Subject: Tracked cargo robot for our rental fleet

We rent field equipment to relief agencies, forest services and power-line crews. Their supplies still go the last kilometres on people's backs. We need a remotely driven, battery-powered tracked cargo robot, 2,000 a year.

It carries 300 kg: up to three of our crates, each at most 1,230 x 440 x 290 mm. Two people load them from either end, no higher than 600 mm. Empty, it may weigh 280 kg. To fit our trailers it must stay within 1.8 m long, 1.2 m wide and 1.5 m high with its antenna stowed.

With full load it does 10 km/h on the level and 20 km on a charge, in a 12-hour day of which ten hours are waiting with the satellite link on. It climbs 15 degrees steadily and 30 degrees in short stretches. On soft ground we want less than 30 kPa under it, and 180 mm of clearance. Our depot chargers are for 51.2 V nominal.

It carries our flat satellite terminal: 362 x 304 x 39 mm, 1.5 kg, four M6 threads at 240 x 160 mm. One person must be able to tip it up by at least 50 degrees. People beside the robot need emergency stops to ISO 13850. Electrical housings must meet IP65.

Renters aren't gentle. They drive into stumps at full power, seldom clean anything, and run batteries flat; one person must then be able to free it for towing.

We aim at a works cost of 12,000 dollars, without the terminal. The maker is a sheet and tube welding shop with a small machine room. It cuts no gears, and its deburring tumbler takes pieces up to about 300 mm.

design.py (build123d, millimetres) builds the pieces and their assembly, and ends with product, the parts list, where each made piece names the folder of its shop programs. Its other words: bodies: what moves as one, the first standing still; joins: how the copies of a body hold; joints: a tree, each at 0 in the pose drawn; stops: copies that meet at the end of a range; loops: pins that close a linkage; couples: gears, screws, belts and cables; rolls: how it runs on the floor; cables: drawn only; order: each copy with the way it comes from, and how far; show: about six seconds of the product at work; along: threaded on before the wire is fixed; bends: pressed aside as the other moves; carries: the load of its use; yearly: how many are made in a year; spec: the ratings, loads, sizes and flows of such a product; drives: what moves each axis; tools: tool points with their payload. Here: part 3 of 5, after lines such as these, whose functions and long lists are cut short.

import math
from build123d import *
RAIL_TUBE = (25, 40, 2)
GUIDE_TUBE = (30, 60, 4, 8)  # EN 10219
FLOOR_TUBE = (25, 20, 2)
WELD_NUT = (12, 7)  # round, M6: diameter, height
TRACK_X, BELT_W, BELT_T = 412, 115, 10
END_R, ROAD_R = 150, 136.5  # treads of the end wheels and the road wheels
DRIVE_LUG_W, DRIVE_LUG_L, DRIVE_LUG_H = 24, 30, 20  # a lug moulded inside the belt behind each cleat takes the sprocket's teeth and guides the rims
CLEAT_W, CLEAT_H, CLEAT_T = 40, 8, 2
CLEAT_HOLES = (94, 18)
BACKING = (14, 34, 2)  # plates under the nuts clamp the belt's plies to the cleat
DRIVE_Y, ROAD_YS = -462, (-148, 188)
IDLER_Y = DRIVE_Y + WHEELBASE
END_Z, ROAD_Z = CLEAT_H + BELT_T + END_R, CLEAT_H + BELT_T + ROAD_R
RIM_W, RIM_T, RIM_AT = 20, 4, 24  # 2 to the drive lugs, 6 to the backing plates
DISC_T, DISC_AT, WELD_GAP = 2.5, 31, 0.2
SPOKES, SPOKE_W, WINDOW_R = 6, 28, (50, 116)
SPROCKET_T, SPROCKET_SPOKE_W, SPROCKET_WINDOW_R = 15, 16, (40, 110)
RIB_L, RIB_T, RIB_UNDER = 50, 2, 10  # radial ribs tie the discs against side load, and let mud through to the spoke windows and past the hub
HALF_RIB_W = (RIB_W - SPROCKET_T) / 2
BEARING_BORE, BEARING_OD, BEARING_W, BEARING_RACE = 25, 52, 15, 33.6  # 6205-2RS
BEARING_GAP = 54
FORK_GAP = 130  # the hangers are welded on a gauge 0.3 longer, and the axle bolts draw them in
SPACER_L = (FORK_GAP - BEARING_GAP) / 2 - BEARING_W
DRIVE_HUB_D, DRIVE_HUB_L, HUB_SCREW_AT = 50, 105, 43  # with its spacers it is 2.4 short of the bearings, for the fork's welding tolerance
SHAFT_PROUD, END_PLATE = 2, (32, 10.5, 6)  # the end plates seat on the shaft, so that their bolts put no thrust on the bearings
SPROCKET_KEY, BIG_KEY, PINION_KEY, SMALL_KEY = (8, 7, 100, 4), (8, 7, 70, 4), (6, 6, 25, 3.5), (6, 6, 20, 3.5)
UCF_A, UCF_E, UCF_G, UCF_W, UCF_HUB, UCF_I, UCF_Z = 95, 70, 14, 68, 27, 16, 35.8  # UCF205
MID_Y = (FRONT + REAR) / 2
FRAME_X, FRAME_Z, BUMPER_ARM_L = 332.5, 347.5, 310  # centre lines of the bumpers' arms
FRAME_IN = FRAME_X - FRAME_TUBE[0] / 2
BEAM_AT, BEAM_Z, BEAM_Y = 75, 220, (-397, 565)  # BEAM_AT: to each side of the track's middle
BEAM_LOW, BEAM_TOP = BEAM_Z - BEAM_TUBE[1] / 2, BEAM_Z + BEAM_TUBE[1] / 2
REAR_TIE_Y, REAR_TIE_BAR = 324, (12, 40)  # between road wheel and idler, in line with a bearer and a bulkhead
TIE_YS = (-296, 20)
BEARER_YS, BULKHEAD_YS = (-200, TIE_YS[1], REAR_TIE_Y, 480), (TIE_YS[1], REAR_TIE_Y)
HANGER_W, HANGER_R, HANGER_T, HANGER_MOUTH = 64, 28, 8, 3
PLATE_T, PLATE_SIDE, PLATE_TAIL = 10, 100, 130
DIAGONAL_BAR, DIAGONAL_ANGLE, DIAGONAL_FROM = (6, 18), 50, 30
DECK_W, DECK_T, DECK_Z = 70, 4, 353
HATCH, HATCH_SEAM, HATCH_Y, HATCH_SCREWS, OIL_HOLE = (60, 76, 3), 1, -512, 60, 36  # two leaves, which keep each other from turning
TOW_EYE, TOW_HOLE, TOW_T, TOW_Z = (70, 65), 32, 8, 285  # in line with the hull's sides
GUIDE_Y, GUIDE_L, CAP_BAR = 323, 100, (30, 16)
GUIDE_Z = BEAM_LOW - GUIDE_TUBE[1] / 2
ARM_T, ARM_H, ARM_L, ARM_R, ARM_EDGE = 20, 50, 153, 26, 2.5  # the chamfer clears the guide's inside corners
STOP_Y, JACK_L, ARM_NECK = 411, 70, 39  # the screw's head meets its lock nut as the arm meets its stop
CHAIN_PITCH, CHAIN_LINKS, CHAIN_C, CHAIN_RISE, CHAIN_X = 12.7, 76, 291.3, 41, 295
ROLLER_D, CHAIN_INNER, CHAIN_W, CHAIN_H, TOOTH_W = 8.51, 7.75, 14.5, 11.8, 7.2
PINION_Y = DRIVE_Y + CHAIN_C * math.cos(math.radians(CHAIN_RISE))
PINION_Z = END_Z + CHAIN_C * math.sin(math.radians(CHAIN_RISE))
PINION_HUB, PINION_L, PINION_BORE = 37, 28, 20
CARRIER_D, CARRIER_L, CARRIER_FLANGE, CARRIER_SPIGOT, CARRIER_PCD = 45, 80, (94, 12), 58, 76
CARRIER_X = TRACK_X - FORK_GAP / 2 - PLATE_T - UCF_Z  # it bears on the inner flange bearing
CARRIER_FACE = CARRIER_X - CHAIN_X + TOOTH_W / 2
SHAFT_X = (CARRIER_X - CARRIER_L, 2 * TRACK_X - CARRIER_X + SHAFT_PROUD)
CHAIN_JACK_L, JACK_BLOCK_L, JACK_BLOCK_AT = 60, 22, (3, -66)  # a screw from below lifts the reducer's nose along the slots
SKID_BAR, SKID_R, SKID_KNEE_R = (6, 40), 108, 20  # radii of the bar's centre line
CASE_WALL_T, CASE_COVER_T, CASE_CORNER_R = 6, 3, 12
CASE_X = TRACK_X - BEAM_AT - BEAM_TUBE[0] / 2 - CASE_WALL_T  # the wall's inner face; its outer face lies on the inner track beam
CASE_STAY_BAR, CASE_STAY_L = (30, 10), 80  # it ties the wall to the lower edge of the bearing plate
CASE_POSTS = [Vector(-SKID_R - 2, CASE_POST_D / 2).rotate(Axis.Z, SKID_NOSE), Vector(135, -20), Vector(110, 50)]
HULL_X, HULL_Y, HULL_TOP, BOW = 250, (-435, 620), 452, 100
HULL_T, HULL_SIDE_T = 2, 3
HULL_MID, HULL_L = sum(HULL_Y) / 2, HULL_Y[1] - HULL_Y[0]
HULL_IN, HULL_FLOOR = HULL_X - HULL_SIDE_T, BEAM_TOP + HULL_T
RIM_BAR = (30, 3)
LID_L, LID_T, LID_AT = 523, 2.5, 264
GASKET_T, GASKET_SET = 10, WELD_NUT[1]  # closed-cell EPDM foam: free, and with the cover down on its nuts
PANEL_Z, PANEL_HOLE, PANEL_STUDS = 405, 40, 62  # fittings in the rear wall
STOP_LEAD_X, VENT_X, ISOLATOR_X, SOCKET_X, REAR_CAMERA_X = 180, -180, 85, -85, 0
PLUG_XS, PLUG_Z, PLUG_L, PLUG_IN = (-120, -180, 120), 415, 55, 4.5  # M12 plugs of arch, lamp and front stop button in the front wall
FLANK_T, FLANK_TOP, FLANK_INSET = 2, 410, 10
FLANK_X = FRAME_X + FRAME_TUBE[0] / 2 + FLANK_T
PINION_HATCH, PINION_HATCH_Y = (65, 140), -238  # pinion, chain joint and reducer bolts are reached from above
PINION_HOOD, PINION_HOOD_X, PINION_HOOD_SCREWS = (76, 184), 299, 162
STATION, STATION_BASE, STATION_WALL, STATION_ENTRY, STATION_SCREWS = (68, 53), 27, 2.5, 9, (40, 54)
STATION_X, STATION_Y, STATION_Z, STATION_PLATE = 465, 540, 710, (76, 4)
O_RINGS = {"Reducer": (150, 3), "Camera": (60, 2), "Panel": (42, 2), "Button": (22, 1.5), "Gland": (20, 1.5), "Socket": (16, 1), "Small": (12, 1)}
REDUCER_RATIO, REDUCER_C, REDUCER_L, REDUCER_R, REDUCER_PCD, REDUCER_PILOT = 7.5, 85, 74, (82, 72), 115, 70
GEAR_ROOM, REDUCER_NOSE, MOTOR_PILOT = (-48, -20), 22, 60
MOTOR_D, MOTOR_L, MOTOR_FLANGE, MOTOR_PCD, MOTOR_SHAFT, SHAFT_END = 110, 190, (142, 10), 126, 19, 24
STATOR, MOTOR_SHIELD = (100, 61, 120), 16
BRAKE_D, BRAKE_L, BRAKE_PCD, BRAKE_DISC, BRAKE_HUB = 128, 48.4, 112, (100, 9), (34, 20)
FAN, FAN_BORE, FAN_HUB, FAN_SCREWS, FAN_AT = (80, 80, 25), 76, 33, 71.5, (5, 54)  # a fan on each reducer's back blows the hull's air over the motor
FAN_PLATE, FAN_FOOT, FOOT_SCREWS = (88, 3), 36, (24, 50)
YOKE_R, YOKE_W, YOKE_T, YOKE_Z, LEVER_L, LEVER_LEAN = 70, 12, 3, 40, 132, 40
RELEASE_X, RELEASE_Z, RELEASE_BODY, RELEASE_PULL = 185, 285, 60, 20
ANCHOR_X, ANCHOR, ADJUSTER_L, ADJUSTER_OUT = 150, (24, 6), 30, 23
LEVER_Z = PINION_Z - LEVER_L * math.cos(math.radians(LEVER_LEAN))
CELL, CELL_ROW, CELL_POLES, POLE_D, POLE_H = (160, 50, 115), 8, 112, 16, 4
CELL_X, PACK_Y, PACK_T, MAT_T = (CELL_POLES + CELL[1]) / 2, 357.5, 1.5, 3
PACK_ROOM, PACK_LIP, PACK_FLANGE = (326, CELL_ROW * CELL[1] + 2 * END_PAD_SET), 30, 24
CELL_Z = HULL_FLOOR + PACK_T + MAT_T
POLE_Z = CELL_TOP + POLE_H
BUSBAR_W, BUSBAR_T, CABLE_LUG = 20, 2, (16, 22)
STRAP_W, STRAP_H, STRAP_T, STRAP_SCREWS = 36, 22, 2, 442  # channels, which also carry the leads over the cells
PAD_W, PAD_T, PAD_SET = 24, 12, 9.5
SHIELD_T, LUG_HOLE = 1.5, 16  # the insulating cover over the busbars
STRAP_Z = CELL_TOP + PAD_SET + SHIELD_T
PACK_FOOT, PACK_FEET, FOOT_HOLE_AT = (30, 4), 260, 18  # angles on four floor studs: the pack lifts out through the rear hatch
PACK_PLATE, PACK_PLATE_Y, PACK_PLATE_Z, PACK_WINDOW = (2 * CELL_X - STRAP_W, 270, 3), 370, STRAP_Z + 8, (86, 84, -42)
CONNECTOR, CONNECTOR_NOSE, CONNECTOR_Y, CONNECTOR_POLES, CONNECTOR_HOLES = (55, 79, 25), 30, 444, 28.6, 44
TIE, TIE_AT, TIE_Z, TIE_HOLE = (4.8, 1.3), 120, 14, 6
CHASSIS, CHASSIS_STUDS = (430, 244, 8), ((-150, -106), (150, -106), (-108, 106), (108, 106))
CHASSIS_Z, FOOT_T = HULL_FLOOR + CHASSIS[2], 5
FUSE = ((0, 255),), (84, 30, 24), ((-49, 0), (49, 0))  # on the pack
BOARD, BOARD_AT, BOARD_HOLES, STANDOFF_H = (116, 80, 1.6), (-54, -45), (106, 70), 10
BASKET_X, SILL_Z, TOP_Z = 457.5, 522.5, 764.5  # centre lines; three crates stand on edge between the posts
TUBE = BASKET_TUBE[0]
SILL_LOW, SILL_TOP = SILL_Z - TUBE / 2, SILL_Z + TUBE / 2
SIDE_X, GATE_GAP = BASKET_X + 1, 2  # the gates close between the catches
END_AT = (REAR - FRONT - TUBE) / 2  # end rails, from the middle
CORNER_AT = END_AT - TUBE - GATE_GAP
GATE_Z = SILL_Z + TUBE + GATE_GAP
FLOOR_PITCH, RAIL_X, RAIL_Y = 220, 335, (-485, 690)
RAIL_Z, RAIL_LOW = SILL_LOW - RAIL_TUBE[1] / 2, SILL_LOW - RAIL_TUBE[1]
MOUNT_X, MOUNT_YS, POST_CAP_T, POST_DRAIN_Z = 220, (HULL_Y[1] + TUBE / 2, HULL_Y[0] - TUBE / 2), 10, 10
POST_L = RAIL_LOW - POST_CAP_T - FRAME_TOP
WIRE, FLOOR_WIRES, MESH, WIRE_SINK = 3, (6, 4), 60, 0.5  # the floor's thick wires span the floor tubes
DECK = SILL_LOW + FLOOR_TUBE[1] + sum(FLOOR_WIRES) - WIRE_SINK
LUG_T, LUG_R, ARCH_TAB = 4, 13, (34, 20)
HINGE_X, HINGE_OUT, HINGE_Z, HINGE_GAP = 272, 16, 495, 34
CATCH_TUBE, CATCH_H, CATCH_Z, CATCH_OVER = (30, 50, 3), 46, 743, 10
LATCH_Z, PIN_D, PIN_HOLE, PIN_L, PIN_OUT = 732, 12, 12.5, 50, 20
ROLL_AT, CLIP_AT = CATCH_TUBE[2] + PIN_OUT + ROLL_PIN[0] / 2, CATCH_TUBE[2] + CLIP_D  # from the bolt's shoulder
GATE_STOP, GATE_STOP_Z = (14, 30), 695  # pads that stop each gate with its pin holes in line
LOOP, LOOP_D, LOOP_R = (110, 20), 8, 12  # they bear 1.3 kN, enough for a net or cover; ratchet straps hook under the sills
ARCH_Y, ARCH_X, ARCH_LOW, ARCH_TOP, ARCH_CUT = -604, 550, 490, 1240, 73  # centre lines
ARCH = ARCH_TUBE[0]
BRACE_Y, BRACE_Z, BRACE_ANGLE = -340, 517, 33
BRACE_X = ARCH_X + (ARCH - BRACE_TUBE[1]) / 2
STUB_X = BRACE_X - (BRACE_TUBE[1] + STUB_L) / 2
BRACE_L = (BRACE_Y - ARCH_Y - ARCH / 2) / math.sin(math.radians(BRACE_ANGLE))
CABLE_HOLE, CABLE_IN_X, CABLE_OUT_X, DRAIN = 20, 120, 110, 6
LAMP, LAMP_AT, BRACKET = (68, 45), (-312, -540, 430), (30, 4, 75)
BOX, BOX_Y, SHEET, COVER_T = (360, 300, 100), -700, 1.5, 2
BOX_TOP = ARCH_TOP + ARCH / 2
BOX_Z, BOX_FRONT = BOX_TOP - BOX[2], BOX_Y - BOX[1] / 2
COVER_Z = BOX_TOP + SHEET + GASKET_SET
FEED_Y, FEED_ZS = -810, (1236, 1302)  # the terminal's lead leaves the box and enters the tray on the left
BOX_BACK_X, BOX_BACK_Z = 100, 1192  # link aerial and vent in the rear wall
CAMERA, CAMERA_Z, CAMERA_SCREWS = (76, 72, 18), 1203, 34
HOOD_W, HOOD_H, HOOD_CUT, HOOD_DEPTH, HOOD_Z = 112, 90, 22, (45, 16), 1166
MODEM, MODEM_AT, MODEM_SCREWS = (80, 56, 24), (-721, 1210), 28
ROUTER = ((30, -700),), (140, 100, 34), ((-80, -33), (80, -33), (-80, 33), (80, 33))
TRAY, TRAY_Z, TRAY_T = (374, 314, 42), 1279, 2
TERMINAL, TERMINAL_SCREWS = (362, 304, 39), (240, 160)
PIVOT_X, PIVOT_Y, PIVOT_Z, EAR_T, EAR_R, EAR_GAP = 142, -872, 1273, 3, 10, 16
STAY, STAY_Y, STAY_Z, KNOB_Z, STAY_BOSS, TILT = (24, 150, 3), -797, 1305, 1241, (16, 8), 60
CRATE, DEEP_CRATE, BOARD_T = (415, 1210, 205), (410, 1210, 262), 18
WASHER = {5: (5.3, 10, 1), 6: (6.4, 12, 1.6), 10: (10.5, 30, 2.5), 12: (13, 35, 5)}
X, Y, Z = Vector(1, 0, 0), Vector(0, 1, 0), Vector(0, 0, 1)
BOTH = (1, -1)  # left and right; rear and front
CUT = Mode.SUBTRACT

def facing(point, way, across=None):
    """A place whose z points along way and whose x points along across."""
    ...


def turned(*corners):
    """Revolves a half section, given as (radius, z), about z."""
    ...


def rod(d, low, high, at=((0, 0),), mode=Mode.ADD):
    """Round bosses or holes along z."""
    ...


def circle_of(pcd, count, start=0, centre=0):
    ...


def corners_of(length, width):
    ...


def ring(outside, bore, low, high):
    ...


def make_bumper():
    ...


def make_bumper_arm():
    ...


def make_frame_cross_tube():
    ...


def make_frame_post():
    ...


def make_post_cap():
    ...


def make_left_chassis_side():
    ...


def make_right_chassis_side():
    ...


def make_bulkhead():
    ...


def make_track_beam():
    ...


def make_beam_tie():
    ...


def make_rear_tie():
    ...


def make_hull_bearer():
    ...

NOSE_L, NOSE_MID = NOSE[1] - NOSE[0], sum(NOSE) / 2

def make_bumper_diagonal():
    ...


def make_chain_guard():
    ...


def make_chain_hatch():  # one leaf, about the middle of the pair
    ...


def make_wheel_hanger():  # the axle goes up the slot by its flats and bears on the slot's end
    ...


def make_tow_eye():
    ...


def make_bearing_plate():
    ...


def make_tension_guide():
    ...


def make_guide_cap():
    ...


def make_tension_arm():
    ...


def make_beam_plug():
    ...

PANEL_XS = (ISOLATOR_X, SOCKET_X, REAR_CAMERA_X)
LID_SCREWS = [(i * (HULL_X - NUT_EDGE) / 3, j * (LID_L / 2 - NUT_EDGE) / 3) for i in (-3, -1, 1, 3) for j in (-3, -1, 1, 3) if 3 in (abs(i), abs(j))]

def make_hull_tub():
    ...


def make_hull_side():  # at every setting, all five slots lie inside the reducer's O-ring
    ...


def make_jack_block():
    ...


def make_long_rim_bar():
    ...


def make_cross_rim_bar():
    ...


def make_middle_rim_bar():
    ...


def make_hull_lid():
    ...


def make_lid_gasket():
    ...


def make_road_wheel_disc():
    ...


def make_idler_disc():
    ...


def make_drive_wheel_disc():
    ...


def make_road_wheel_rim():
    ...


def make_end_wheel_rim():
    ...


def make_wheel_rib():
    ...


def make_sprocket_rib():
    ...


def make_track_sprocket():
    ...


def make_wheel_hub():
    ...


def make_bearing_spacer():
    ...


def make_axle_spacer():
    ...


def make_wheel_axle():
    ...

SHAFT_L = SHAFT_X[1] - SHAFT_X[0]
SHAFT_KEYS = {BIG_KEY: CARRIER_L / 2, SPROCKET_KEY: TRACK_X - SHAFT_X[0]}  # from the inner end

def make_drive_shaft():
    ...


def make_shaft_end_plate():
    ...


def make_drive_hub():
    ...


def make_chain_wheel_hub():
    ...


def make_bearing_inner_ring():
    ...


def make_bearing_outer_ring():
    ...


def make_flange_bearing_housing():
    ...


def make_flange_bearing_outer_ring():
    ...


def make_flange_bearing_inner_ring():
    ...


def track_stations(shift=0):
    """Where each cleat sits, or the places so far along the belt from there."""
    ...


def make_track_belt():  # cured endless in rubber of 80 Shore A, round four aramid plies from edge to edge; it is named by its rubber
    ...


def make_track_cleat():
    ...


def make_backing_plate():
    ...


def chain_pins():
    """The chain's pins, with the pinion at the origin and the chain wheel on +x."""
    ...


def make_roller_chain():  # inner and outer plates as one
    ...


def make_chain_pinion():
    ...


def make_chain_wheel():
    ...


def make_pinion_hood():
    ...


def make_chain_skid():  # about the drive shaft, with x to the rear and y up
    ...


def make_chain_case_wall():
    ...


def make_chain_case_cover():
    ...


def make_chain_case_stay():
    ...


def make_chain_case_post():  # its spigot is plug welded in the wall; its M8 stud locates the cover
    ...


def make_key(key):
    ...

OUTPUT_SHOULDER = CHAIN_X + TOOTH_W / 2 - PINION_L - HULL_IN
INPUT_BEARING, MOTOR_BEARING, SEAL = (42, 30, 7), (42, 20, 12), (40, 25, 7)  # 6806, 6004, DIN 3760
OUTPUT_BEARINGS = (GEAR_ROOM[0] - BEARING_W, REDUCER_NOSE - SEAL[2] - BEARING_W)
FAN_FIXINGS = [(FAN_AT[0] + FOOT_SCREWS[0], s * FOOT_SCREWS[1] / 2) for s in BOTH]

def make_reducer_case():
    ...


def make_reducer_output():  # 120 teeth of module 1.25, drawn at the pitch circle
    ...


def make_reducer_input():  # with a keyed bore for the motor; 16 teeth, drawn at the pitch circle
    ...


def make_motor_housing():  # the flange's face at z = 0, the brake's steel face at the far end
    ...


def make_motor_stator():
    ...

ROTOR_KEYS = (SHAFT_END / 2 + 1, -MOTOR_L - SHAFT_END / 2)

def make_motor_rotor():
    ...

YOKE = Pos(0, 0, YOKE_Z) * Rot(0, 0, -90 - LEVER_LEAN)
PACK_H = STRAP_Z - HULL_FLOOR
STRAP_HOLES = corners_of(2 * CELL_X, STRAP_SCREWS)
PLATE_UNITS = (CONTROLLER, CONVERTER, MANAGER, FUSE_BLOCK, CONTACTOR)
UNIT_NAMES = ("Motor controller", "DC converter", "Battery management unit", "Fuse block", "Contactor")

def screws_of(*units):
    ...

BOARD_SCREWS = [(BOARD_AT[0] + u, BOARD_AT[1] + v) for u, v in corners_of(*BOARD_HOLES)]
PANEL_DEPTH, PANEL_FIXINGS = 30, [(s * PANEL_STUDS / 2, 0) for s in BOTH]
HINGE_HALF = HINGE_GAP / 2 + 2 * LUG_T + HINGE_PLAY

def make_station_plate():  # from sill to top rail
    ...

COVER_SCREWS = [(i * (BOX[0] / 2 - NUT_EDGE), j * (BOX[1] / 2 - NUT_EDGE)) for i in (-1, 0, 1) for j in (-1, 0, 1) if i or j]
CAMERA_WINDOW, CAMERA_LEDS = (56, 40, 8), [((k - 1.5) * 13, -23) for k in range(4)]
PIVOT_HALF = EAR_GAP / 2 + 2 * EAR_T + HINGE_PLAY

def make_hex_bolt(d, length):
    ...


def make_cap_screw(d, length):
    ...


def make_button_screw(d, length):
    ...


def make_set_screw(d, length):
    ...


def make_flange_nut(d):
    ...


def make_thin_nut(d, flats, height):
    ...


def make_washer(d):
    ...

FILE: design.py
def make_o_ring(name):
    bore, cord = O_RINGS[name]
    with BuildPart() as seal:
        Torus((bore + cord) / 2, cord / 2)
    return seal.part


def make_clinch_nut():
    with BuildPart() as nut:
        rod(11, 0, 4)
        rod(8.7, -0.9, 0)
        rod(6, -1, 4, mode=CUT)
    return nut.part


def make_weld_stud(d, length, collar):
    with BuildPart() as stud:
        rod(collar[0], 0, collar[1])
        rod(d, 0, length)
    return stud.part


def make_weld_nut():
    return ring(WELD_NUT[0], 6, 0, WELD_NUT[1])


def make_rivet():
    with BuildPart() as rivet:
        turned((0, -9), (2.6, -8.3), (4.4, -6), (2.5, -6), (2.5, 0), (4.4, 0), (2.6, 2.3), (0, 3))
    return rivet.part


# ================================================================ Places of the copies: left before right
def outward(s, x, y, z, across=None):
    return facing((s * x, y, z), X * s, across)


def flipped(z):
    return Pos(0, 0, z) * Rot(180, 0, 0)


def both_faces(places, z):
    return [place * move for place in places for move in (Pos(0, 0, z), flipped(-z))]


def on_each(places, points, z, flip=False):
    return [place * Pos(x, y, 0) * (flipped(z) if flip else Pos(0, 0, z)) for place in places for x, y in points]


def rear_wall(x):
    return facing((x, HULL_Y[1], PANEL_Z), Y)


def leaning(angle):
    return math.sin(math.radians(angle)), math.cos(math.radians(angle))


CENTRE = [(0, 0)]
BEAM_XS = [s * (TRACK_X + o * BEAM_AT) for s in BOTH for o in BOTH]
ROAD_WHEELS = [outward(s, TRACK_X, y, ROAD_Z) for s in BOTH for y in ROAD_YS]
IDLERS = [outward(s, TRACK_X, IDLER_Y, END_Z) for s in BOTH]
DRIVE_WHEELS = [outward(s, TRACK_X, DRIVE_Y, END_Z) for s in BOTH]
BELTS = [Pos(s * TRACK_X, DRIVE_Y, END_Z) for s in BOTH]
STATIONS = [belt * place for belt in BELTS for place in track_stations()]

# the chain sets the angle at which pinion and chain wheel stand
CHAIN_PLANE = Plane((0, PINION_Y, PINION_Z), (0, DRIVE_Y - PINION_Y, END_Z - PINION_Z), X)
PINS = [CHAIN_PLANE.from_local_coords(p) for p in chain_pins()]
PINION_WAY = PINS[0] - CHAIN_PLANE.origin
WHEEL_WAY = PINS[CHAIN_LINKS // 2] - Vector(0, DRIVE_Y, END_Z)
SHAFTS = [outward(s, SHAFT_X[0], DRIVE_Y, END_Z, WHEEL_WAY) for s in BOTH]
CARRIERS = [facing((s * CARRIER_X, DRIVE_Y, END_Z), X * -s, WHEEL_WAY) for s in BOTH]
PINIONS = [facing((s * CHAIN_X, PINION_Y, PINION_Z), X * -s, PINION_WAY) for s in BOTH]
FLANGE_BEARINGS = both_faces(DRIVE_WHEELS, FORK_GAP / 2 + PLATE_T)
FLANGE_BEARINGS[3] *= Rot(0, 0, 180)  # both inner grease nipples point up, out of the chain cases

CASE_SEATS = [facing((s * CASE_X, DRIVE_Y + post.X, END_Z + post.Y), X * -s) for s in BOTH for post in CASE_POSTS]
SHAFT_ENDS = [shaft * end for shaft in SHAFTS for end in (Pos(0, 0, SHAFT_L), flipped(0))]

# both drive units are alike: one is turned half round, so the motors lie side by side
REDUCERS = [outward(s, HULL_IN, PINION_Y, PINION_Z, Y * s) for s in BOTH]
OUTPUTS = [outward(s, HULL_IN, PINION_Y, PINION_Z, PINION_WAY) for s in BOTH]
CHAIN_JACKS = [Pos(s * (HULL_X + JACK_BLOCK_L / 2), PINION_Y + JACK_BLOCK_AT[0], PINION_Z) for s in BOTH]
MOTORS = [outward(s, HULL_IN - REDUCER_L, PINION_Y - s * REDUCER_C, PINION_Z, Y * s) for s in BOTH]
BRAKES = [motor * Pos(0, 0, -MOTOR_L) * Rot(0, 180, 0) for motor in MOTORS]
LEVERS = [brake * YOKE for brake in BRAKES]
LEVER_EYES = [(lever * Pos(LEVER_L, 0, 0)).position for lever in LEVERS]
# each lever is pulled away from its motor, so its cable runs down the other side of the hull
ADJUSTERS = [outward(-s, ANCHOR_X, eye.Y, LEVER_Z, Y * s) for s, eye in zip(BOTH, LEVER_EYES)]
RELEASES = [facing((-s * RELEASE_X, HULL_Y[1], RELEASE_Z), Y) for s in BOTH]
FAN_BRACKETS = [reducer * facing((FAN_AT[0], 0, -REDUCER_L - FAN_AT[1]), X, Z) for reducer in REDUCERS]
FANS = on_each(FAN_BRACKETS, CENTRE, 0, True)

LID_Z = HULL_TOP + RIM_BAR[1] + GASKET_SET
LIDS = [Pos(0, HULL_MID + e * LID_AT, LID_Z) for e in BOTH]
CELL_YS = [PACK_Y + (k - (CELL_ROW - 1) / 2) * CELL[1] for k in range(CELL_ROW)]
PLUG_SOCKETS = [facing((x, HULL_Y[0], PLUG_Z), -Y) for x in PLUG_XS] + [rear_wall(STOP_LEAD_X)]
PLUGS = {"Arch": PLUG_SOCKETS[:1], "Lamp": PLUG_SOCKETS[1:2], "Stop": PLUG_SOCKETS[2:]}
STOP_STATIONS = [outward(s, STATION_X, STATION_Y, STATION_Z, Y * -s) for s in BOTH]
STATION_GLANDS = [facing((s * (STATION_X + STATION_BASE / 2), STATION_Y, STATION_Z - STATION[0] / 2), -Z, Y) for s in BOTH]
STOP_BUTTON_PLACE = facing((0, BOX_Y + BOX[1] / 2, BOX_BACK_Z), Y)
BOX_VENT, AERIAL = (facing((s * BOX_BACK_X, BOX_Y + BOX[1] / 2, BOX_BACK_Z), Y) for s in BOTH)
VENTS = [rear_wall(VENT_X), BOX_VENT]
GLANDS = [facing((BOX[0] / 2, FEED_Y, FEED_ZS[0]), X)]
STUDS = on_each(map(rear_wall, PANEL_XS), PANEL_FIXINGS, 0) + on_each([Pos()], screws_of(ROUTER), BOX_Z + SHEET)
STOP_NUTS = [facing((x, STOP_Y, GUIDE_Z - GUIDE_TUBE[1] / 2), -Z) for x in BEAM_XS]
STRAPS = [Pos(s * CELL_X, PACK_Y, STRAP_Z) for s in BOTH]
FEET = [facing((s * (PACK_ROOM[0] / 2 + PACK_T), PACK_Y + e * PACK_FEET / 2, HULL_FLOOR), Y * -s, X * s) for s in BOTH for e in BOTH]
PACK_STUDS = [Pos((foot * Pos(FOOT_HOLE_AT, 0, 0)).position) for foot in FEET]
HINGE_YS = [MID_Y + e * (END_AT + TUBE / 2 + HINGE_OUT) for e in BOTH]
HINGES = [facing((s * HINGE_X, y, HINGE_Z), X * e, Y * e) for e, y in zip(BOTH, HINGE_YS) for s in BOTH]
PIVOTS = [facing((s * PIVOT_X, PIVOT_Y, PIVOT_Z), -X, -Y) for s in BOTH]
CORNERS = [(e, s) for e in BOTH for s in BOTH]
MOUNTS = [facing((s * MOUNT_X, y, RAIL_LOW), Z, Y * e) for e, y in zip(BOTH, MOUNT_YS) for s in BOTH]
PINION_HOODS = [Pos(s * PINION_HOOD_X, PINION_HATCH_Y, FLANK_TOP) for s in BOTH]
HOOD_FIXINGS = [(0, e * PINION_HOOD_SCREWS / 2) for e in BOTH]
LATCH_X = SIDE_X + TUBE / 2 + CATCH_TUBE[0]
GATE_PINS = [outward(s, LATCH_X, MID_Y + e * END_AT, LATCH_Z, Z) for e, s in CORNERS]
STAY_X = BOX[0] / 2 + STAY_BOSS[1]
FRONT_CAMERA = facing((0, BOX_FRONT, CAMERA_Z), -Y)
HEADLAMP = facing(LAMP_AT, -Y)
MODEM_PLACE = facing((SHEET - BOX[0] / 2, *MODEM_AT), X)
DECK_X = FRAME_IN - DECK_W / 2
(DS, DC), (BS, BC) = leaning(DIAGONAL_ANGLE), leaning(BRACE_ANGLE)


def beside(places, at):
    return [place * Pos(0, 0, o * at) for place in places for o in BOTH]


def in_groove(name, places, way=1):
    return on_each(places, CENTRE, way * 0.4 * O_RINGS[name][1])


def fork(ys, z, t):
    """Plates to each side of a wheel: the outer, then the inner."""
    return [facing((s * (TRACK_X + o * (FORK_GAP + t) / 2), y, z), X) for s in BOTH for y in ys for o in BOTH]


def in_case(out):
    """On each drive shaft, so far outboard of the inner face of the chain case's wall."""
    return [facing((s * (CASE_X + out), DRIVE_Y, END_Z), X) for s in BOTH]


def ribs(wheels, tread, at=(0,)):
    """One behind each spoke."""
    middle = tread - DRIVE_LUG_H - RIB_UNDER - RIB_L / 2
    return [wheel * Rot(0, 0, 360 * k / SPOKES) * facing((middle, 0, z), Y) for wheel in wheels for z in at for k in range(SPOKES)]


PLACES = {
    # frame
    "Bumper": [facing((0, MID_Y + e * END_AT, FRAME_Z), X, Y * e) for e in BOTH],
    "Bumper arm": [facing((s * FRAME_X, MID_Y + e * (END_AT - BUMPER_ARM_L / 2), FRAME_Z), Y * e, X * s) for s, e in CORNERS],
    "Frame cross tube": [facing((0, HULL_MID + e * (HULL_L + TUBE) / 2, FRAME_Z), X) for e in BOTH],
    "Frame post": on_each(MOUNTS, CENTRE, -POST_CAP_T - POST_L / 2),
    "Post cap": [mount * facing((0, 0, -POST_CAP_T / 2), X) for mount in MOUNTS],
    **{side + " chassis side": [facing((s * FLANK_X, HULL_MID, FLANK_TOP), -Z, X * -s)] for side, s in zip(("Left", "Right"), BOTH)},
    "Bulkhead": [facing((s * (HULL_X + FLANK_X - FLANK_T) / 2, y, (BEAM_TOP + FLANK_TOP - FLANK_T) / 2), Y) for s in BOTH for y in BULKHEAD_YS],
    "Track beam": [facing((x, sum(BEAM_Y) / 2, BEAM_Z), Y) for x in BEAM_XS],
    "Beam tie": [outward(s, TRACK_X, y, BEAM_Z) for s in BOTH for y in TIE_YS],
    "Rear tie": [outward(s, TRACK_X, REAR_TIE_Y, BEAM_LOW + REAR_TIE_BAR[1] / 2) for s in BOTH],
    "Hull bearer": [facing((0, y, BEAM_Z), X) for y in BEARER_YS],
    "Bumper diagonal": [facing((s * (DIAGONAL_FROM + NOSE_L / 2 * DS / DC), NOSE_MID, FRAME_Z), Vector(s * DS, DC, 0), (s * DC, -DS, 0)) for s in BOTH],
    "Chain guard": [Pos(s * DECK_X, NOSE_MID, DECK_Z) for s in BOTH],
    "Chain hatch": [facing((s * DECK_X, HATCH_Y, DECK_Z + DECK_T), Z, X * e) for s, e in CORNERS],
    "Hatch screw, thread lock": [Pos(x, HATCH_Y + y, DECK_Z + DECK_T + HATCH[2]) for x, y in corners_of(2 * DECK_X, HATCH_SCREWS)],
    "Wheel hanger": fork(ROAD_YS, ROAD_Z, HANGER_T),
    "Bearing plate": fork([DRIVE_Y], END_Z, PLATE_T),
    "Tow eye": [facing((s * (HULL_X - TOW_T / 2), HULL_Y[1] + TOW_EYE[1] - TOW_EYE[0] / 2, TOW_Z), X, Z) for s in BOTH],
    "Beam plug": [facing((x, y, BEAM_Z), Y * e) for x in BEAM_XS for e, y in zip(BOTH, BEAM_Y[::-1])],
    # tensioners
    "Tension guide": [facing((x, GUIDE_Y + GUIDE_L / 2, GUIDE_Z), Y) for x in BEAM_XS],
    "Guide cap": [Pos(x, GUIDE_Y - CAP_BAR[1] / 2, GUIDE_Z) for x in BEAM_XS],
    "Tension arm": fork([IDLER_Y], END_Z, ARM_T),
    "Tension screw": [facing((x, IDLER_Y - ARM_L - JACK_L, GUIDE_Z), -Y) for x in BEAM_XS],
    "Tension lock nut": [facing((x, GUIDE_Y - CAP_BAR[1], GUIDE_Z), -Y) for x in BEAM_XS],
    "Stop weld nut": STOP_NUTS,
    "Stop screw, thread lock": on_each(STOP_NUTS, CENTRE, WELD_NUT[1]),
    # hull
    "Hull tub": [Pos()],
    "Hull side": [facing((s * (HULL_X + HULL_IN) / 2, 0, 0), X) for s in BOTH],
    "Long rim bar": [facing((s * (HULL_X - RIM_BAR[0] / 2), HULL_MID, HULL_TOP + RIM_BAR[1] / 2), Y) for s in BOTH],
    "Cross rim bar": [facing((0, HULL_MID + e * (HULL_L - RIM_BAR[0]) / 2, HULL_TOP + RIM_BAR[1] / 2), X) for e in BOTH],
    "Middle rim bar": [facing((0, HULL_MID, HULL_TOP + RIM_BAR[1] / 2), X)],
    "Lid weld nut": on_each(LIDS, LID_SCREWS, -GASKET_SET),
    "Lid gasket": on_each(LIDS, CENTRE, -(GASKET_SET + GASKET_T) / 2),
    "Hull lid": LIDS,
    "Lid screw, thread lock": on_each(LIDS, LID_SCREWS, LID_T),
    # wheels
    "Wheel hub": ROAD_WHEELS + IDLERS,
    "Road wheel disc": both_faces(ROAD_WHEELS, DISC_AT),
    "Road wheel rim": both_faces(ROAD_WHEELS, RIM_AT),
    "Wheel rib": ribs(ROAD_WHEELS, ROAD_R) + ribs(IDLERS, END_R),
    "Sprocket rib": ribs(DRIVE_WHEELS, END_R, [s * (SPROCKET_T + HALF_RIB_W) / 2 for s in BOTH]),
    "Idler disc": both_faces(IDLERS, DISC_AT),
    "Drive wheel disc": both_faces(DRIVE_WHEELS, DISC_AT),
    "End wheel rim": both_faces(IDLERS + DRIVE_WHEELS, RIM_AT),
    "Wheel bearing inner ring": both_faces(ROAD_WHEELS + IDLERS, BEARING_GAP / 2),
    "Wheel bearing outer ring": both_faces(ROAD_WHEELS + IDLERS, BEARING_GAP / 2),
    "Bearing spacer": ROAD_WHEELS + IDLERS,
    "Wheel axle": ROAD_WHEELS + IDLERS,
    "Axle spacer": both_faces(ROAD_WHEELS + IDLERS, (FORK_GAP - SPACER_L) / 2) + both_faces(DRIVE_WHEELS, (DRIVE_HUB_L + SPACER_L) / 2),
    "Axle washer": both_faces(ROAD_WHEELS, FORK_GAP / 2 + HANGER_T) + both_faces(IDLERS, FORK_GAP / 2 + ARM_T),
    "Axle bolt, thread lock": both_faces(ROAD_WHEELS, FORK_GAP / 2 + HANGER_T + WASHER[12][2]),
    "Idler bolt, thread lock": both_faces(IDLERS, FORK_GAP / 2 + ARM_T + WASHER[12][2]),
    "Drive hub": on_each(SHAFTS, CENTRE, SHAFT_KEYS[SPROCKET_KEY]),
    "Hub set screw, thread lock": [shaft * facing((BEARING_BORE / 2 + SPROCKET_KEY[1] - SPROCKET_KEY[3] + 10, 0, SHAFT_KEYS[SPROCKET_KEY] + s * HUB_SCREW_AT), X) for shaft in SHAFTS for s in BOTH],
    "Track sprocket": DRIVE_WHEELS,
    "Drive shaft": SHAFTS,
    "Sprocket key": on_each(SHAFTS, [(BEARING_BORE / 2 - BIG_KEY[3], 0)], SHAFT_KEYS[SPROCKET_KEY]),
    "Chain wheel key": on_each(SHAFTS, [(BEARING_BORE / 2 - BIG_KEY[3], 0)], SHAFT_KEYS[BIG_KEY]),
    "Flange bearing housing": FLANGE_BEARINGS,
    "Flange bearing outer ring": FLANGE_BEARINGS,
    "Flange bearing inner ring": FLANGE_BEARINGS,
    "Flange bearing bolt, thread lock": on_each(FLANGE_BEARINGS, corners_of(UCF_E, UCF_E), UCF_G),
    # tracks
    "Track belt": BELTS,
    "Track cleat": on_each(STATIONS, CENTRE, BELT_T),
    "Cleat screw": on_each(STATIONS, corners_of(*CLEAT_HOLES), BELT_T + CLEAT_T),
    "Backing plate": on_each(STATIONS, [(s * CLEAT_HOLES[0] / 2, 0) for s in BOTH], 0, True),
    "Cleat nut": on_each(STATIONS, corners_of(*CLEAT_HOLES), -BACKING[2], True),
    # chain drives
    "Chain wheel hub": CARRIERS,
    "Chain wheel": on_each(CARRIERS, CENTRE, CARRIER_FACE - TOOTH_W / 2),
    "Chain wheel screw, thread lock": on_each(CARRIERS, circle_of(CARRIER_PCD, 6, 30), CARRIER_FACE - TOOTH_W, True),
    "Shaft end plate": SHAFT_ENDS,
    "Shaft bolt, thread lock": on_each(SHAFT_ENDS, CENTRE, END_PLATE[2]),
    "Roller chain": [Pos(s * CHAIN_X, 0, 0) * CHAIN_PLANE.location for s in BOTH],
    "Chain pinion": PINIONS,
    "Pinion key": on_each(OUTPUTS, [(PINION_BORE / 2 - PINION_KEY[3], 0)], OUTPUT_SHOULDER + PINION_L / 2),
    "Pinion set screw, thread lock": [p * facing(way * (PINION_BORE / 2 + over + 8) + Z * PINION_L / 2, way) for p in PINIONS for way, over in ((X, PINION_KEY[1] - PINION_KEY[3]), (Y, 0))],
    "Pinion hood": PINION_HOODS,
    "Hood weld nut": on_each(PINION_HOODS, HOOD_FIXINGS, -FLANK_T, True),
    "Hood screw, thread lock": on_each(PINION_HOODS, HOOD_FIXINGS, FLANK_T),
    "Chain skid": in_case(-SKID_BAR[1] / 2),
    "Chain case wall": in_case(CASE_WALL_T / 2),
    "Chain case stay": [facing((s * (CASE_X + CASE_WALL_T + CASE_STAY_BAR[0] / 2), DRIVE_Y, END_Z - (PLATE_SIDE + CASE_STAY_BAR[1]) / 2), Y) for s in BOTH],
    "Chain case post": CASE_SEATS,
    "Chain case cover": in_case(-SKID_BAR[1] - CASE_COVER_T / 2),
    "Chain case nut": on_each(CASE_SEATS, CENTRE, SKID_BAR[1] + CASE_COVER_T),
    "Jack block": [jack * facing((0, 0, JACK_BLOCK_AT[1]), X * s) for s, jack in zip(BOTH, CHAIN_JACKS)],
    "Chain jack screw": on_each(CHAIN_JACKS, CENTRE, -REDUCER_PILOT / 2 - CHAIN_JACK_L, True),
    "Chain jack lock nut": on_each(CHAIN_JACKS, CENTRE, JACK_BLOCK_AT[1] - CAP_BAR[1] / 2, True),
    # drive units
    "Reducer case": REDUCERS,
    "Reducer output gear": OUTPUTS,
    "Reducer input pinion": on_each(MOTORS, CENTRE, REDUCER_L),
    "Reducer output bearing": [p * Pos(0, 0, z) for p in REDUCERS for z in OUTPUT_BEARINGS],
    "Reducer input bearing": [p * Pos(-REDUCER_C, 0, z) for p in REDUCERS for z in (GEAR_ROOM[0] - INPUT_BEARING[2], GEAR_ROOM[1])],
    "Reducer shaft seal": on_each(REDUCERS, CENTRE, REDUCER_NOSE - SEAL[2]),
    "Reducer O-ring": in_groove("Reducer", REDUCERS, -1),
    "Reducer washer": on_each(REDUCERS, circle_of(REDUCER_PCD, 4, 45), HULL_SIDE_T),
    "Reducer bolt, thread lock": on_each(REDUCERS, circle_of(REDUCER_PCD, 4, 45), HULL_SIDE_T + WASHER[10][2]),
    "Motor housing": MOTORS,
    "Motor stator": on_each(MOTORS, CENTRE, -MOTOR_L / 2),
    "Motor rotor": MOTORS,
    "Motor bearing": [p * Pos(0, 0, z) for p in MOTORS for z in (-MOTOR_SHIELD, MOTOR_SHIELD - MOTOR_BEARING[2] - MOTOR_L)],
    "Motor Hall encoder": on_each(MOTORS, CENTRE, MOTOR_SHIELD - MOTOR_L),
    "Motor key": [p * Pos(MOTOR_SHAFT / 2 - SMALL_KEY[3], 0, z) for p in MOTORS for z in ROTOR_KEYS],
    "Motor screw, thread lock": on_each(MOTORS, circle_of(MOTOR_PCD, 4, 45), -MOTOR_FLANGE[1], True),
    "Brake body": BRAKES,
    "Brake disc": on_each(MOTORS, CENTRE, -MOTOR_L, True),
    "Brake screw, thread lock": on_each(BRAKES, circle_of(BRAKE_PCD, 3, 90), BRAKE_L),
    "Brake release lever": LEVERS,
    "Cable anchor": on_each(ADJUSTERS, CENTRE, -ANCHOR[1] / 2),
    "Cable adjuster": ADJUSTERS,
    "Release housing": RELEASES,
    "Release handle": RELEASES,
    "Fan bracket": FAN_BRACKETS,
    "Fan frame": FANS,
    "Fan rotor": FANS,
    "Fan screw, nylon patch": on_each(FANS, corners_of(FAN_SCREWS, FAN_SCREWS), FAN[2]),
    "Bracket screw, thread lock": on_each(REDUCERS, FAN_FIXINGS, -REDUCER_L - FAN_PLATE[1], True),
    # battery
    "Battery tray": [Pos(0, PACK_Y, HULL_FLOOR)],
    "Battery mat": [Pos(0, PACK_Y, HULL_FLOOR + PACK_T)],
    "Clinch nut": on_each([Pos(0, PACK_Y, HULL_FLOOR)], STRAP_HOLES, PACK_H - PACK_T, True),
    "Battery cell": [Pos(s * CELL_X, y, CELL_Z) for s in BOTH for y in CELL_YS],
    "Busbar": [facing((s * (CELL_X + (-1) ** k * CELL_POLES / 2), y + CELL[1] / 2, POLE_Z), Z, Y) for s in BOTH for k, y in enumerate(CELL_YS[:-1])] + [Pos(0, CELL_YS[-1], POLE_Z)],
    "Cable lug": [facing((s * CELL[1] / 2, CELL_YS[0], POLE_Z), Z, X * s) for s in BOTH],
    "Terminal screw, thread lock": [Pos(s * CELL_X + o * CELL_POLES / 2, y, POLE_Z + BUSBAR_T) for s, o in CORNERS for y in CELL_YS],
    "Strap pad": on_each(STRAPS, CENTRE, -SHIELD_T - PAD_T),
    "Terminal cover": [Pos(0, PACK_Y, STRAP_Z - SHIELD_T)],
    "End pad": [facing((0, PACK_Y + e * PACK_ROOM[1] / 2, CELL_Z + CELL[2] / 2), Y * -e) for e in BOTH],
    "Battery strap": STRAPS,
    "Cable tie": on_each(STRAPS, [(0, e * TIE_AT) for e in BOTH], 0),
    "Strap screw, thread lock": on_each([Pos(0, PACK_Y, HULL_FLOOR)], STRAP_HOLES, PACK_H + STRAP_T),
    "Pack foot": FEET,
    "Pack nut": on_each(PACK_STUDS, CENTRE, PACK_FOOT[1]),
    "Pack plate": [Pos(0, PACK_PLATE_Y, PACK_PLATE_Z)],
    "Main fuse": on_each([Pos()], FUSE[0], PACK_PLATE_Z),
    "Fuse screw, nylon patch": on_each([Pos()], screws_of(FUSE), PACK_PLATE_Z + FOOT_T),
    "Pack connector": both_faces([Pos(0, CONNECTOR_Y, PACK_PLATE_Z + CONNECTOR[2] / 2)], 0),
    "Connector screw, nylon patch": on_each([Pos(0, CONNECTOR_Y, PACK_PLATE_Z)], corners_of(CONNECTOR_POLES, 2 * CONNECTOR_HOLES), CONNECTOR[2]),
    # electronics
    "Weld stud": on_each([Pos()], CHASSIS_STUDS, HULL_FLOOR) + PACK_STUDS,
    "Electronics plate": [Pos(0, 0, HULL_FLOOR)],
    "Plate nut": on_each([Pos()], CHASSIS_STUDS, CHASSIS_Z),
    **{name: on_each([Pos()], unit[0], CHASSIS_Z) for name, unit in zip(UNIT_NAMES, PLATE_UNITS)},
    "Unit screw, thread lock": on_each([Pos()], screws_of(*PLATE_UNITS), CHASSIS_Z + FOOT_T),
    "Board standoff": on_each([Pos()], BOARD_SCREWS, CHASSIS_Z),
    "Vehicle board": [Pos(*BOARD_AT, CHASSIS_Z + STANDOFF_H)],
    "Board screw, thread lock": on_each([Pos()], BOARD_SCREWS, CHASSIS_Z + STANDOFF_H + BOARD[2]),
    **{name: [rear_wall(x)] for name, x in zip(("Isolator switch", "Charge socket", "Rear camera"), PANEL_XS)},
    "Panel stud": STUDS,
    "Panel nut": on_each(STUDS, CENTRE, FOOT_T),
    **{"Emergency stop " + part: STOP_STATIONS for part in ("base", "lid", "button")},
    "Station screw, nylon patch": on_each(STOP_STATIONS, corners_of(*STATION_SCREWS), STATION_WALL),
    "Twin gland": STATION_GLANDS[:1],
    "Station gland": STATION_GLANDS[1:],
    **{"Stop button " + part: [STOP_BUTTON_PLACE] for part in ("body", "head", "contacts")},
    "Stop button nut": [STOP_BUTTON_PLACE * flipped(-SHEET)],
    "Button O-ring": in_groove("Button", [STOP_BUTTON_PLACE]),
    "Vent plug": VENTS,
    "Vent nut": [vent * flipped(-t) for vent, t in zip(VENTS, (HULL_T, SHEET))],
    "Cable gland": GLANDS,
    "Gland nut": on_each(GLANDS + [AERIAL], CENTRE, -SHEET, True),
    **{name + " socket": places for name, places in PLUGS.items()},
    **{name + " plug": on_each(places, CENTRE, -PLUG_IN) for name, places in PLUGS.items()},
    "Socket nut": on_each(PLUG_SOCKETS + RELEASES, CENTRE, -HULL_T, True),
    "Panel O-ring": in_groove("Panel", [*map(rear_wall, PANEL_XS), MODEM_PLACE]),
    "Gland O-ring": in_groove("Gland", VENTS + STATION_GLANDS),
    "Socket O-ring": in_groove("Socket", PLUG_SOCKETS + RELEASES),
    "Small O-ring": in_groove("Small", GLANDS + [AERIAL]),
    # basket
    "Basket rail": [facing((s * RAIL_X, sum(RAIL_Y) / 2, RAIL_Z), Y) for s in BOTH],
    "Basket bearer": [facing((0, y, RAIL_Z), X) for y in MOUNT_YS],
    "Basket sleeve": [Pos(s * BASKET_X, y, SILL_Z) for s in BOTH for y in (BRACE_Y, 2 * MID_Y - BRACE_Y)],
    "Rail plug": [facing((s * RAIL_X, y, RAIL_Z), Y * e) for s in BOTH for e, y in zip(BOTH, RAIL_Y[::-1])],
    "Mount bolt, thread lock": on_each(MOUNTS, CENTRE, RAIL_TUBE[1] + WASHER[10][2]),
    "Mount washer": on_each(MOUNTS, CENTRE, RAIL_TUBE[1]),
    "Side sill": [facing((s * BASKET_X, MID_Y, SILL_Z), Y, X * s) for s in BOTH],
    "End rail": [facing((0, MID_Y + e * END_AT, SILL_Z), X, Y * e) for e in BOTH] + [facing((0, MID_Y + e * END_AT, z), X, way) for e in BOTH for z, way in ((GATE_Z, -Z), (TOP_Z, Z))],
    "Floor tube": [facing((0, MID_Y - k * FLOOR_PITCH, SILL_LOW + FLOOR_TUBE[1] / 2), X) for k in range(-2, 3)],
    "Floor spine": [facing((0, MID_Y - FLOOR_PITCH - END_AT / 2, SILL_LOW + FLOOR_TUBE[1] / 2), Y)],
    "Floor mesh": [facing((0, MID_Y, SILL_LOW + FLOOR_TUBE[1] + FLOOR_WIRES[0] / 2), Z, Y)],
    "Top rail": [facing((s * SIDE_X, MID_Y, TOP_Z), Y, Z) for s in BOTH],
    "Corner post": [facing((s * SIDE_X, MID_Y + e * CORNER_AT, (TOP_Z + SILL_TOP) / 2), Z, Y * e) for e, s in CORNERS],
    "Side post": [Pos(s * SIDE_X, MID_Y, (TOP_Z + SILL_Z) / 2) for s in BOTH],
    "Station plate": [outward(s, STATION_X - STATION_PLATE[1], STATION_Y, (TOP_Z + SILL_Z) / 2, Y * s) for s in BOTH],
    "Side mesh": [facing((s * (SIDE_X - 5), MID_Y + e * CORNER_AT / 2, (TOP_Z + SILL_Z) / 2), X * -s) for e, s in CORNERS],
    "Lashing loop": [facing((s * SIDE_X, MID_Y + e * (CORNER_AT - LOOP[0] / 2), TOP_Z + TUBE / 2), Z, Y) for e, s in CORNERS],
    "Sill lug": beside(HINGES, HINGE_HALF - LUG_T / 2),
    # gates
    "Gate stile": [facing((s * BASKET_X, MID_Y + e * END_AT, (TOP_Z + GATE_Z) / 2), Z, X * s) for e, s in CORNERS],
    "Gate post": [Pos(0, MID_Y + e * END_AT, (TOP_Z + GATE_Z) / 2) for e in BOTH],
    "Gate mesh": [facing((s * BASKET_X / 2, MID_Y + e * END_AT, (TOP_Z + GATE_Z) / 2), Y * -e, X * e) for e, s in CORNERS],
    "Gate lug": beside(HINGES, (HINGE_GAP + LUG_T) / 2),
    "Hinge sleeve": HINGES,
    "Hinge bolt": on_each(HINGES, CENTRE, HINGE_HALF),
    "Hinge nut": on_each(HINGES, CENTRE, -HINGE_HALF, True),
    "Catch block": [facing((s * (LATCH_X - CATCH_TUBE[0] / 2), MID_Y + e * (END_AT - CATCH_OVER), CATCH_Z), Z, X * e) for e, s in CORNERS],
    "Gate stop": [facing((s * SIDE_X, MID_Y + e * (CORNER_AT + TUBE / 2), GATE_STOP_Z), Y * e) for e, s in CORNERS],

    "Gate pin": GATE_PINS,
    "Spring pin": [pin * facing((0, 0, -ROLL_AT), X) for pin in GATE_PINS],
    "Gate clip": [facing((s * (LATCH_X - CLIP_AT), MID_Y + e * END_AT, LATCH_Z), X * e, Z) for e, s in CORNERS],
    # arch
    "Arch sill": [facing((0, ARCH_Y, ARCH_LOW), X, -Z)],
    "Arch post": [facing((s * ARCH_X, ARCH_Y, (ARCH_LOW + ARCH_TOP - ARCH_CUT) / 2), Z, X * s) for s in BOTH],
    "Arch corner": [facing((s * (ARCH_X - ARCH_CUT / 2), ARCH_Y, ARCH_TOP - ARCH_CUT / 2), Z - X * s, Z + X * s) for s in BOTH],
    "Arch top": [facing((0, ARCH_Y, ARCH_TOP), X, Z)],
    "Arch brace": [facing((s * BRACE_X, BRACE_Y - BS * BRACE_L / 2, BRACE_Z + BC * BRACE_L / 2), Vector(0, -BS, BC), (0, BC, BS)) for s in BOTH],
    "Brace foot": [facing((s * BRACE_X, BRACE_Y, (BRACE_Z + ARCH_LOW - ARCH / 2) / 2), Z, Y) for s in BOTH],
    "Brace stub": [outward(s, STUB_X, BRACE_Y, ARCH_LOW, Z) for s in BOTH],
    "Arch sleeve": [Pos(s * BASKET_X, BRACE_Y, ARCH_LOW) for s in BOTH] + [facing((0, ARCH_Y, ARCH_LOW), -Y)] + on_each(MOUNTS, CENTRE, RAIL_TUBE[1] / 2),
    "Arch tab": [facing((0, ARCH_Y + (ARCH + LUG_T) / 2, ARCH_LOW), -Y)],
    "Arch bolt": [facing((0, ARCH_Y + ARCH / 2 + LUG_T, ARCH_LOW), Y)],
    "Brace bolt": [facing((s * BASKET_X, BRACE_Y, ARCH_LOW - ARCH / 2), -Z) for s in BOTH],
    "Arch nut": [facing((s * BASKET_X, BRACE_Y, SILL_TOP), Z, Y) for s in BOTH] + [facing((0, ARCH_Y - ARCH / 2, ARCH_LOW), -Y)],
    "Arch grommet": [place for s in BOTH for place in (facing((s * CABLE_IN_X, ARCH_Y + ARCH / 2, ARCH_LOW), Y), facing((s * CABLE_OUT_X, ARCH_Y - ARCH / 2, ARCH_TOP), -Y))],
    "Lamp bracket": [Pos(*LAMP_AT)],
    "Headlamp": [HEADLAMP],
    "Headlamp lens": [HEADLAMP * Pos(0, 0, LAMP[1] - 6)],
    "Lamp nut": [HEADLAMP * flipped(-BRACKET[1])],
    # equipment box
    "Equipment box": [Pos(0, BOX_Y, BOX_Z)],
    "Box rim": [Pos(0, BOX_Y, BOX_TOP)],
    "Cover weld nut": on_each([Pos(0, BOX_Y, COVER_Z)], COVER_SCREWS, -GASKET_SET),
    "Box gasket": [Pos(0, BOX_Y, COVER_Z - (GASKET_SET + GASKET_T) / 2)],
    "Box cover": [Pos(0, BOX_Y, COVER_Z)],
    "Cover screw, thread lock": on_each([Pos(0, BOX_Y, COVER_Z)], COVER_SCREWS, COVER_T),
    "Link aerial": [AERIAL],
    "Camera hood": [facing((0, BOX_FRONT, HOOD_Z), -Y)],
    "Front camera": [FRONT_CAMERA],
    "Camera O-ring": in_groove("Camera", [FRONT_CAMERA]),
    "Camera window": [FRONT_CAMERA * Pos(0, 8, CAMERA[2] - 3)],
    "Camera emitter": on_each([FRONT_CAMERA], CAMERA_LEDS, CAMERA[2] - 3),
    "Camera screw, thread lock": on_each([FRONT_CAMERA], corners_of(CAMERA_SCREWS, CAMERA_SCREWS), -SHEET, True),
    "Video router": on_each([Pos()], ROUTER[0], BOX_Z + SHEET),
    "Radio modem": [MODEM_PLACE],
    "Box screw, thread lock": on_each([MODEM_PLACE], [(s * MODEM_SCREWS / 2, 0) for s in BOTH], -SHEET, True),
    # antenna tray
    "Antenna tray": [Pos(0, BOX_Y, TRAY_Z)],
    "Satellite terminal": [Pos(0, BOX_Y, TRAY_Z + TRAY_T)],
    "Antenna screw, nylon patch": on_each([Pos(0, BOX_Y, 0)], corners_of(*TERMINAL_SCREWS), TRAY_Z, True),
    "Tray grommet": [facing((TRAY[0] / 2, FEED_Y, FEED_ZS[1]), X)],
    "Tray ear": beside(PIVOTS, (EAR_GAP + EAR_T) / 2),
    "Box ear": beside(PIVOTS, PIVOT_HALF - EAR_T / 2),
    "Pivot sleeve": PIVOTS,
    "Pivot bolt": on_each(PIVOTS, CENTRE, PIVOT_HALF),
    "Pivot nut": on_each(PIVOTS, CENTRE, -PIVOT_HALF, True),
    "Tray stay": [outward(-1, STAY_X, STAY_Y, STAY_Z, -Z)],
    "Stay washer": [outward(-1, TRAY[0] / 2, STAY_Y, STAY_Z)],
    "Stay rivet": [outward(-1, STAY_X + STAY[2], STAY_Y, STAY_Z)],
    "Stay boss": [outward(-1, BOX[0] / 2, STAY_Y, KNOB_Z)],
    "Clamp washer": [outward(-1, STAY_X + STAY[2], STAY_Y, KNOB_Z)],
    "Wing screw, nylon patch": [outward(-1, STAY_X + STAY[2] + WASHER[6][2], STAY_Y, KNOB_Z)],
    # cargo: three crates on edge, with the deep one in the middle
    "Crate": [facing((s * -300, -5, DECK + CRATE[0] / 2), -X, Z) for s in BOTH],
    "Deep crate": [facing((0, -5, DECK + DEEP_CRATE[0] / 2), -X, Z)],
}


def copies(name, piece):
    return [place * piece for place in PLACES[name]]


if __name__ == "__main__":
    assembly = Compound(children=[
        *copies("Bumper", make_bumper()),  # Bumper
        *copies("Bumper arm", make_bumper_arm()),  # Bumper arm
        *copies("Frame cross tube", make_frame_cross_tube()),  # Frame cross tube
        *copies("Frame post", make_frame_post()),  # Frame post
        *copies("Post cap", make_post_cap()),  # Post cap
        *copies("Left chassis side", make_left_chassis_side()),  # Left chassis side
        *copies("Right chassis side", make_right_chassis_side()),  # Right chassis side
        *copies("Bulkhead", make_bulkhead()),  # Bulkhead
        *copies("Track beam", make_track_beam()),  # Track beam
        *copies("Beam tie", make_beam_tie()),  # Beam tie
        *copies("Rear tie", make_rear_tie()),  # Rear tie
        *copies("Hull bearer", make_hull_bearer()),  # Hull bearer
        *copies("Bumper diagonal", make_bumper_diagonal()),  # Bumper diagonal
        *copies("Chain guard", make_chain_guard()),  # Chain guard
        *copies("Chain hatch", make_chain_hatch()),  # Chain hatch
        *copies("Hatch screw, thread lock", make_button_screw(4, 8)),  # Hatch screw, thread lock
        *copies("Wheel hanger", make_wheel_hanger()),  # Wheel hanger
        *copies("Bearing plate", make_bearing_plate()),  # Bearing plate
        *copies("Tow eye", make_tow_eye()),  # Tow eye
        *copies("Station plate", make_station_plate()),  # Station plate
        *copies("Beam plug", make_beam_plug()),  # Beam plug
        *copies("Tension guide", make_tension_guide()),  # Tension guide
        *copies("Guide cap", make_guide_cap()),  # Guide cap
        *copies("Tension arm", make_tension_arm()),  # Tension arm
        *copies("Tension screw", make_hex_bolt(16, JACK_L)),  # Tension screw
        *copies("Tension lock nut", make_thin_nut(16, 24, 8)),  # Tension lock nut
        *copies("Stop weld nut", make_weld_nut()),  # Stop weld nut
        *copies("Stop screw, thread lock", make_cap_screw(6, 20)),  # Stop screw, thread lock
        *copies("Hull tub", make_hull_tub()),  # Hull tub
        *copies("Hull side", make_hull_side()),  # Hull side
        *copies("Long rim bar", make_long_rim_bar()),  # Long rim bar
        *copies("Cross rim bar", make_cross_rim_bar()),  # Cross rim bar
        *copies("Middle rim bar", make_middle_rim_bar()),  # Middle rim bar
        *copies("Lid weld nut", make_weld_nut()),  # Lid weld nut
        *copies("Lid gasket", make_lid_gasket()),  # Lid gasket
        *copies("Hull lid", make_hull_lid()),  # Hull lid
        *copies("Lid screw, thread lock", make_button_screw(6, 8)),  # Lid screw, thread lock
        *copies("Wheel hub", make_wheel_hub()),  # Wheel hub
        *copies("Road wheel disc", make_road_wheel_disc()),  # Road wheel disc
        *copies("Road wheel rim", make_road_wheel_rim()),  # Road wheel rim
        *copies("Wheel rib", make_wheel_rib()),  # Wheel rib
        *copies("Sprocket rib", make_sprocket_rib()),  # Sprocket rib
        *copies("Idler disc", make_idler_disc()),  # Idler disc
        *copies("Drive wheel disc", make_drive_wheel_disc()),  # Drive wheel disc
        *copies("End wheel rim", make_end_wheel_rim()),  # End wheel rim
        *copies("Wheel bearing inner ring", make_bearing_inner_ring()),  # Wheel bearing inner ring
        *copies("Wheel bearing outer ring", make_bearing_outer_ring()),  # Wheel bearing outer ring
        *copies("Bearing spacer", make_bearing_spacer()),  # Bearing spacer
        *copies("Wheel axle", make_wheel_axle()),  # Wheel axle
        *copies("Axle spacer", make_axle_spacer()),  # Axle spacer
        *copies("Axle washer", make_washer(12)),  # Axle washer
        *copies("Axle bolt, thread lock", make_hex_bolt(12, 25)),  # Axle bolt, thread lock
        *copies("Idler bolt, thread lock", make_hex_bolt(12, 35)),  # Idler bolt, thread lock
        *copies("Drive hub", make_drive_hub()),  # Drive hub
        *copies("Hub set screw, thread lock", make_set_screw(8, 10)),  # Hub set screw, thread lock
        *copies("Track sprocket", make_track_sprocket()),  # Track sprocket
        *copies("Drive shaft", make_drive_shaft()),  # Drive shaft
        *copies("Sprocket key", make_key(SPROCKET_KEY)),  # Sprocket key
        *copies("Chain wheel key", make_key(BIG_KEY)),  # Chain wheel key
        *copies("Flange bearing housing", make_flange_bearing_housing()),  # Flange bearing housing
        *copies("Flange bearing outer ring", make_flange_bearing_outer_ring()),  # Flange bearing outer ring
        *copies("Flange bearing inner ring", make_flange_bearing_inner_ring()),  # Flange bearing inner ring
        *copies("Flange bearing bolt, thread lock", make_hex_bolt(10, 25)),  # Flange bearing bolt, thread lock
        *copies("Track belt", make_track_belt()),  # Track belt
        *copies("Track cleat", make_track_cleat()),  # Track cleat
        *copies("Backing plate", make_backing_plate()),  # Backing plate
        *copies("Cleat screw", make_button_screw(5, 20)),  # Cleat screw
        *copies("Cleat nut", make_flange_nut(5)),  # Cleat nut
        *copies("Chain wheel hub", make_chain_wheel_hub()),  # Chain wheel hub
        *copies("Chain wheel", make_chain_wheel()),  # Chain wheel
        *copies("Chain wheel screw, thread lock", make_cap_screw(8, 20)),  # Chain wheel screw, thread lock
        *copies("Shaft end plate", make_shaft_end_plate()),  # Shaft end plate
        *copies("Shaft bolt, thread lock", make_hex_bolt(10, 30)),  # Shaft bolt, thread lock
        *copies("Roller chain", make_roller_chain()),  # Roller chain
        *copies("Chain pinion", make_chain_pinion()),  # Chain pinion
        *copies("Pinion key", make_key(PINION_KEY)),  # Pinion key
        *copies("Pinion set screw, thread lock", make_set_screw(6, 8)),  # Pinion set screw, thread lock
        *copies("Pinion hood", make_pinion_hood()),  # Pinion hood
        *copies("Hood weld nut", make_weld_nut()),  # Hood weld nut
        *copies("Hood screw, thread lock", make_button_screw(6, 12)),  # Hood screw, thread lock
        *copies("Chain skid", make_chain_skid()),  # Chain skid
        *copies("Chain case wall", make_chain_case_wall()),  # Chain case wall
        *copies("Chain case stay", make_chain_case_stay()),  # Chain case stay
        *copies("Chain case post", make_chain_case_post()),  # Chain case post
        *copies("Chain case cover", make_chain_case_cover()),  # Chain case cover
        *copies("Chain case nut", make_flange_nut(8)),  # Chain case nut
        *copies("Jack block", make_jack_block()),  # Jack block
        *copies("Chain jack screw", make_hex_bolt(8, CHAIN_JACK_L)),  # Chain jack screw
        *copies("Chain jack lock nut", make_thin_nut(8, 13, 4)),  # Chain jack lock nut
        *copies("Reducer case", make_reducer_case()),  # Reducer case
        *copies("Reducer output gear", make_reducer_output()),  # Reducer output gear
        *copies("Reducer input pinion", make_reducer_input()),  # Reducer input pinion
        *copies("Reducer output bearing", ring(BEARING_OD, BEARING_BORE, 0, BEARING_W)),  # Reducer output bearing
        *copies("Reducer input bearing", ring(*INPUT_BEARING[:2], 0, INPUT_BEARING[2])),  # Reducer input bearing
        *copies("Reducer shaft seal", ring(*SEAL[:2], 0, SEAL[2])),  # Reducer shaft seal
        *copies("Reducer O-ring", make_o_ring("Reducer")),  # Reducer O-ring
        *copies("Reducer washer", make_washer(10)),  # Reducer washer
        *copies("Reducer bolt, thread lock", make_hex_bolt(10, 20)),  # Reducer bolt, thread lock
        *copies("Motor housing", make_motor_housing()),  # Motor housing
        *copies("Motor stator", make_motor_stator()),  # Motor stator
        *copies("Motor rotor", make_motor_rotor()),  # Motor rotor
        *copies("Motor bearing", ring(*MOTOR_BEARING[:2], 0, MOTOR_BEARING[2])),  # Motor bearing
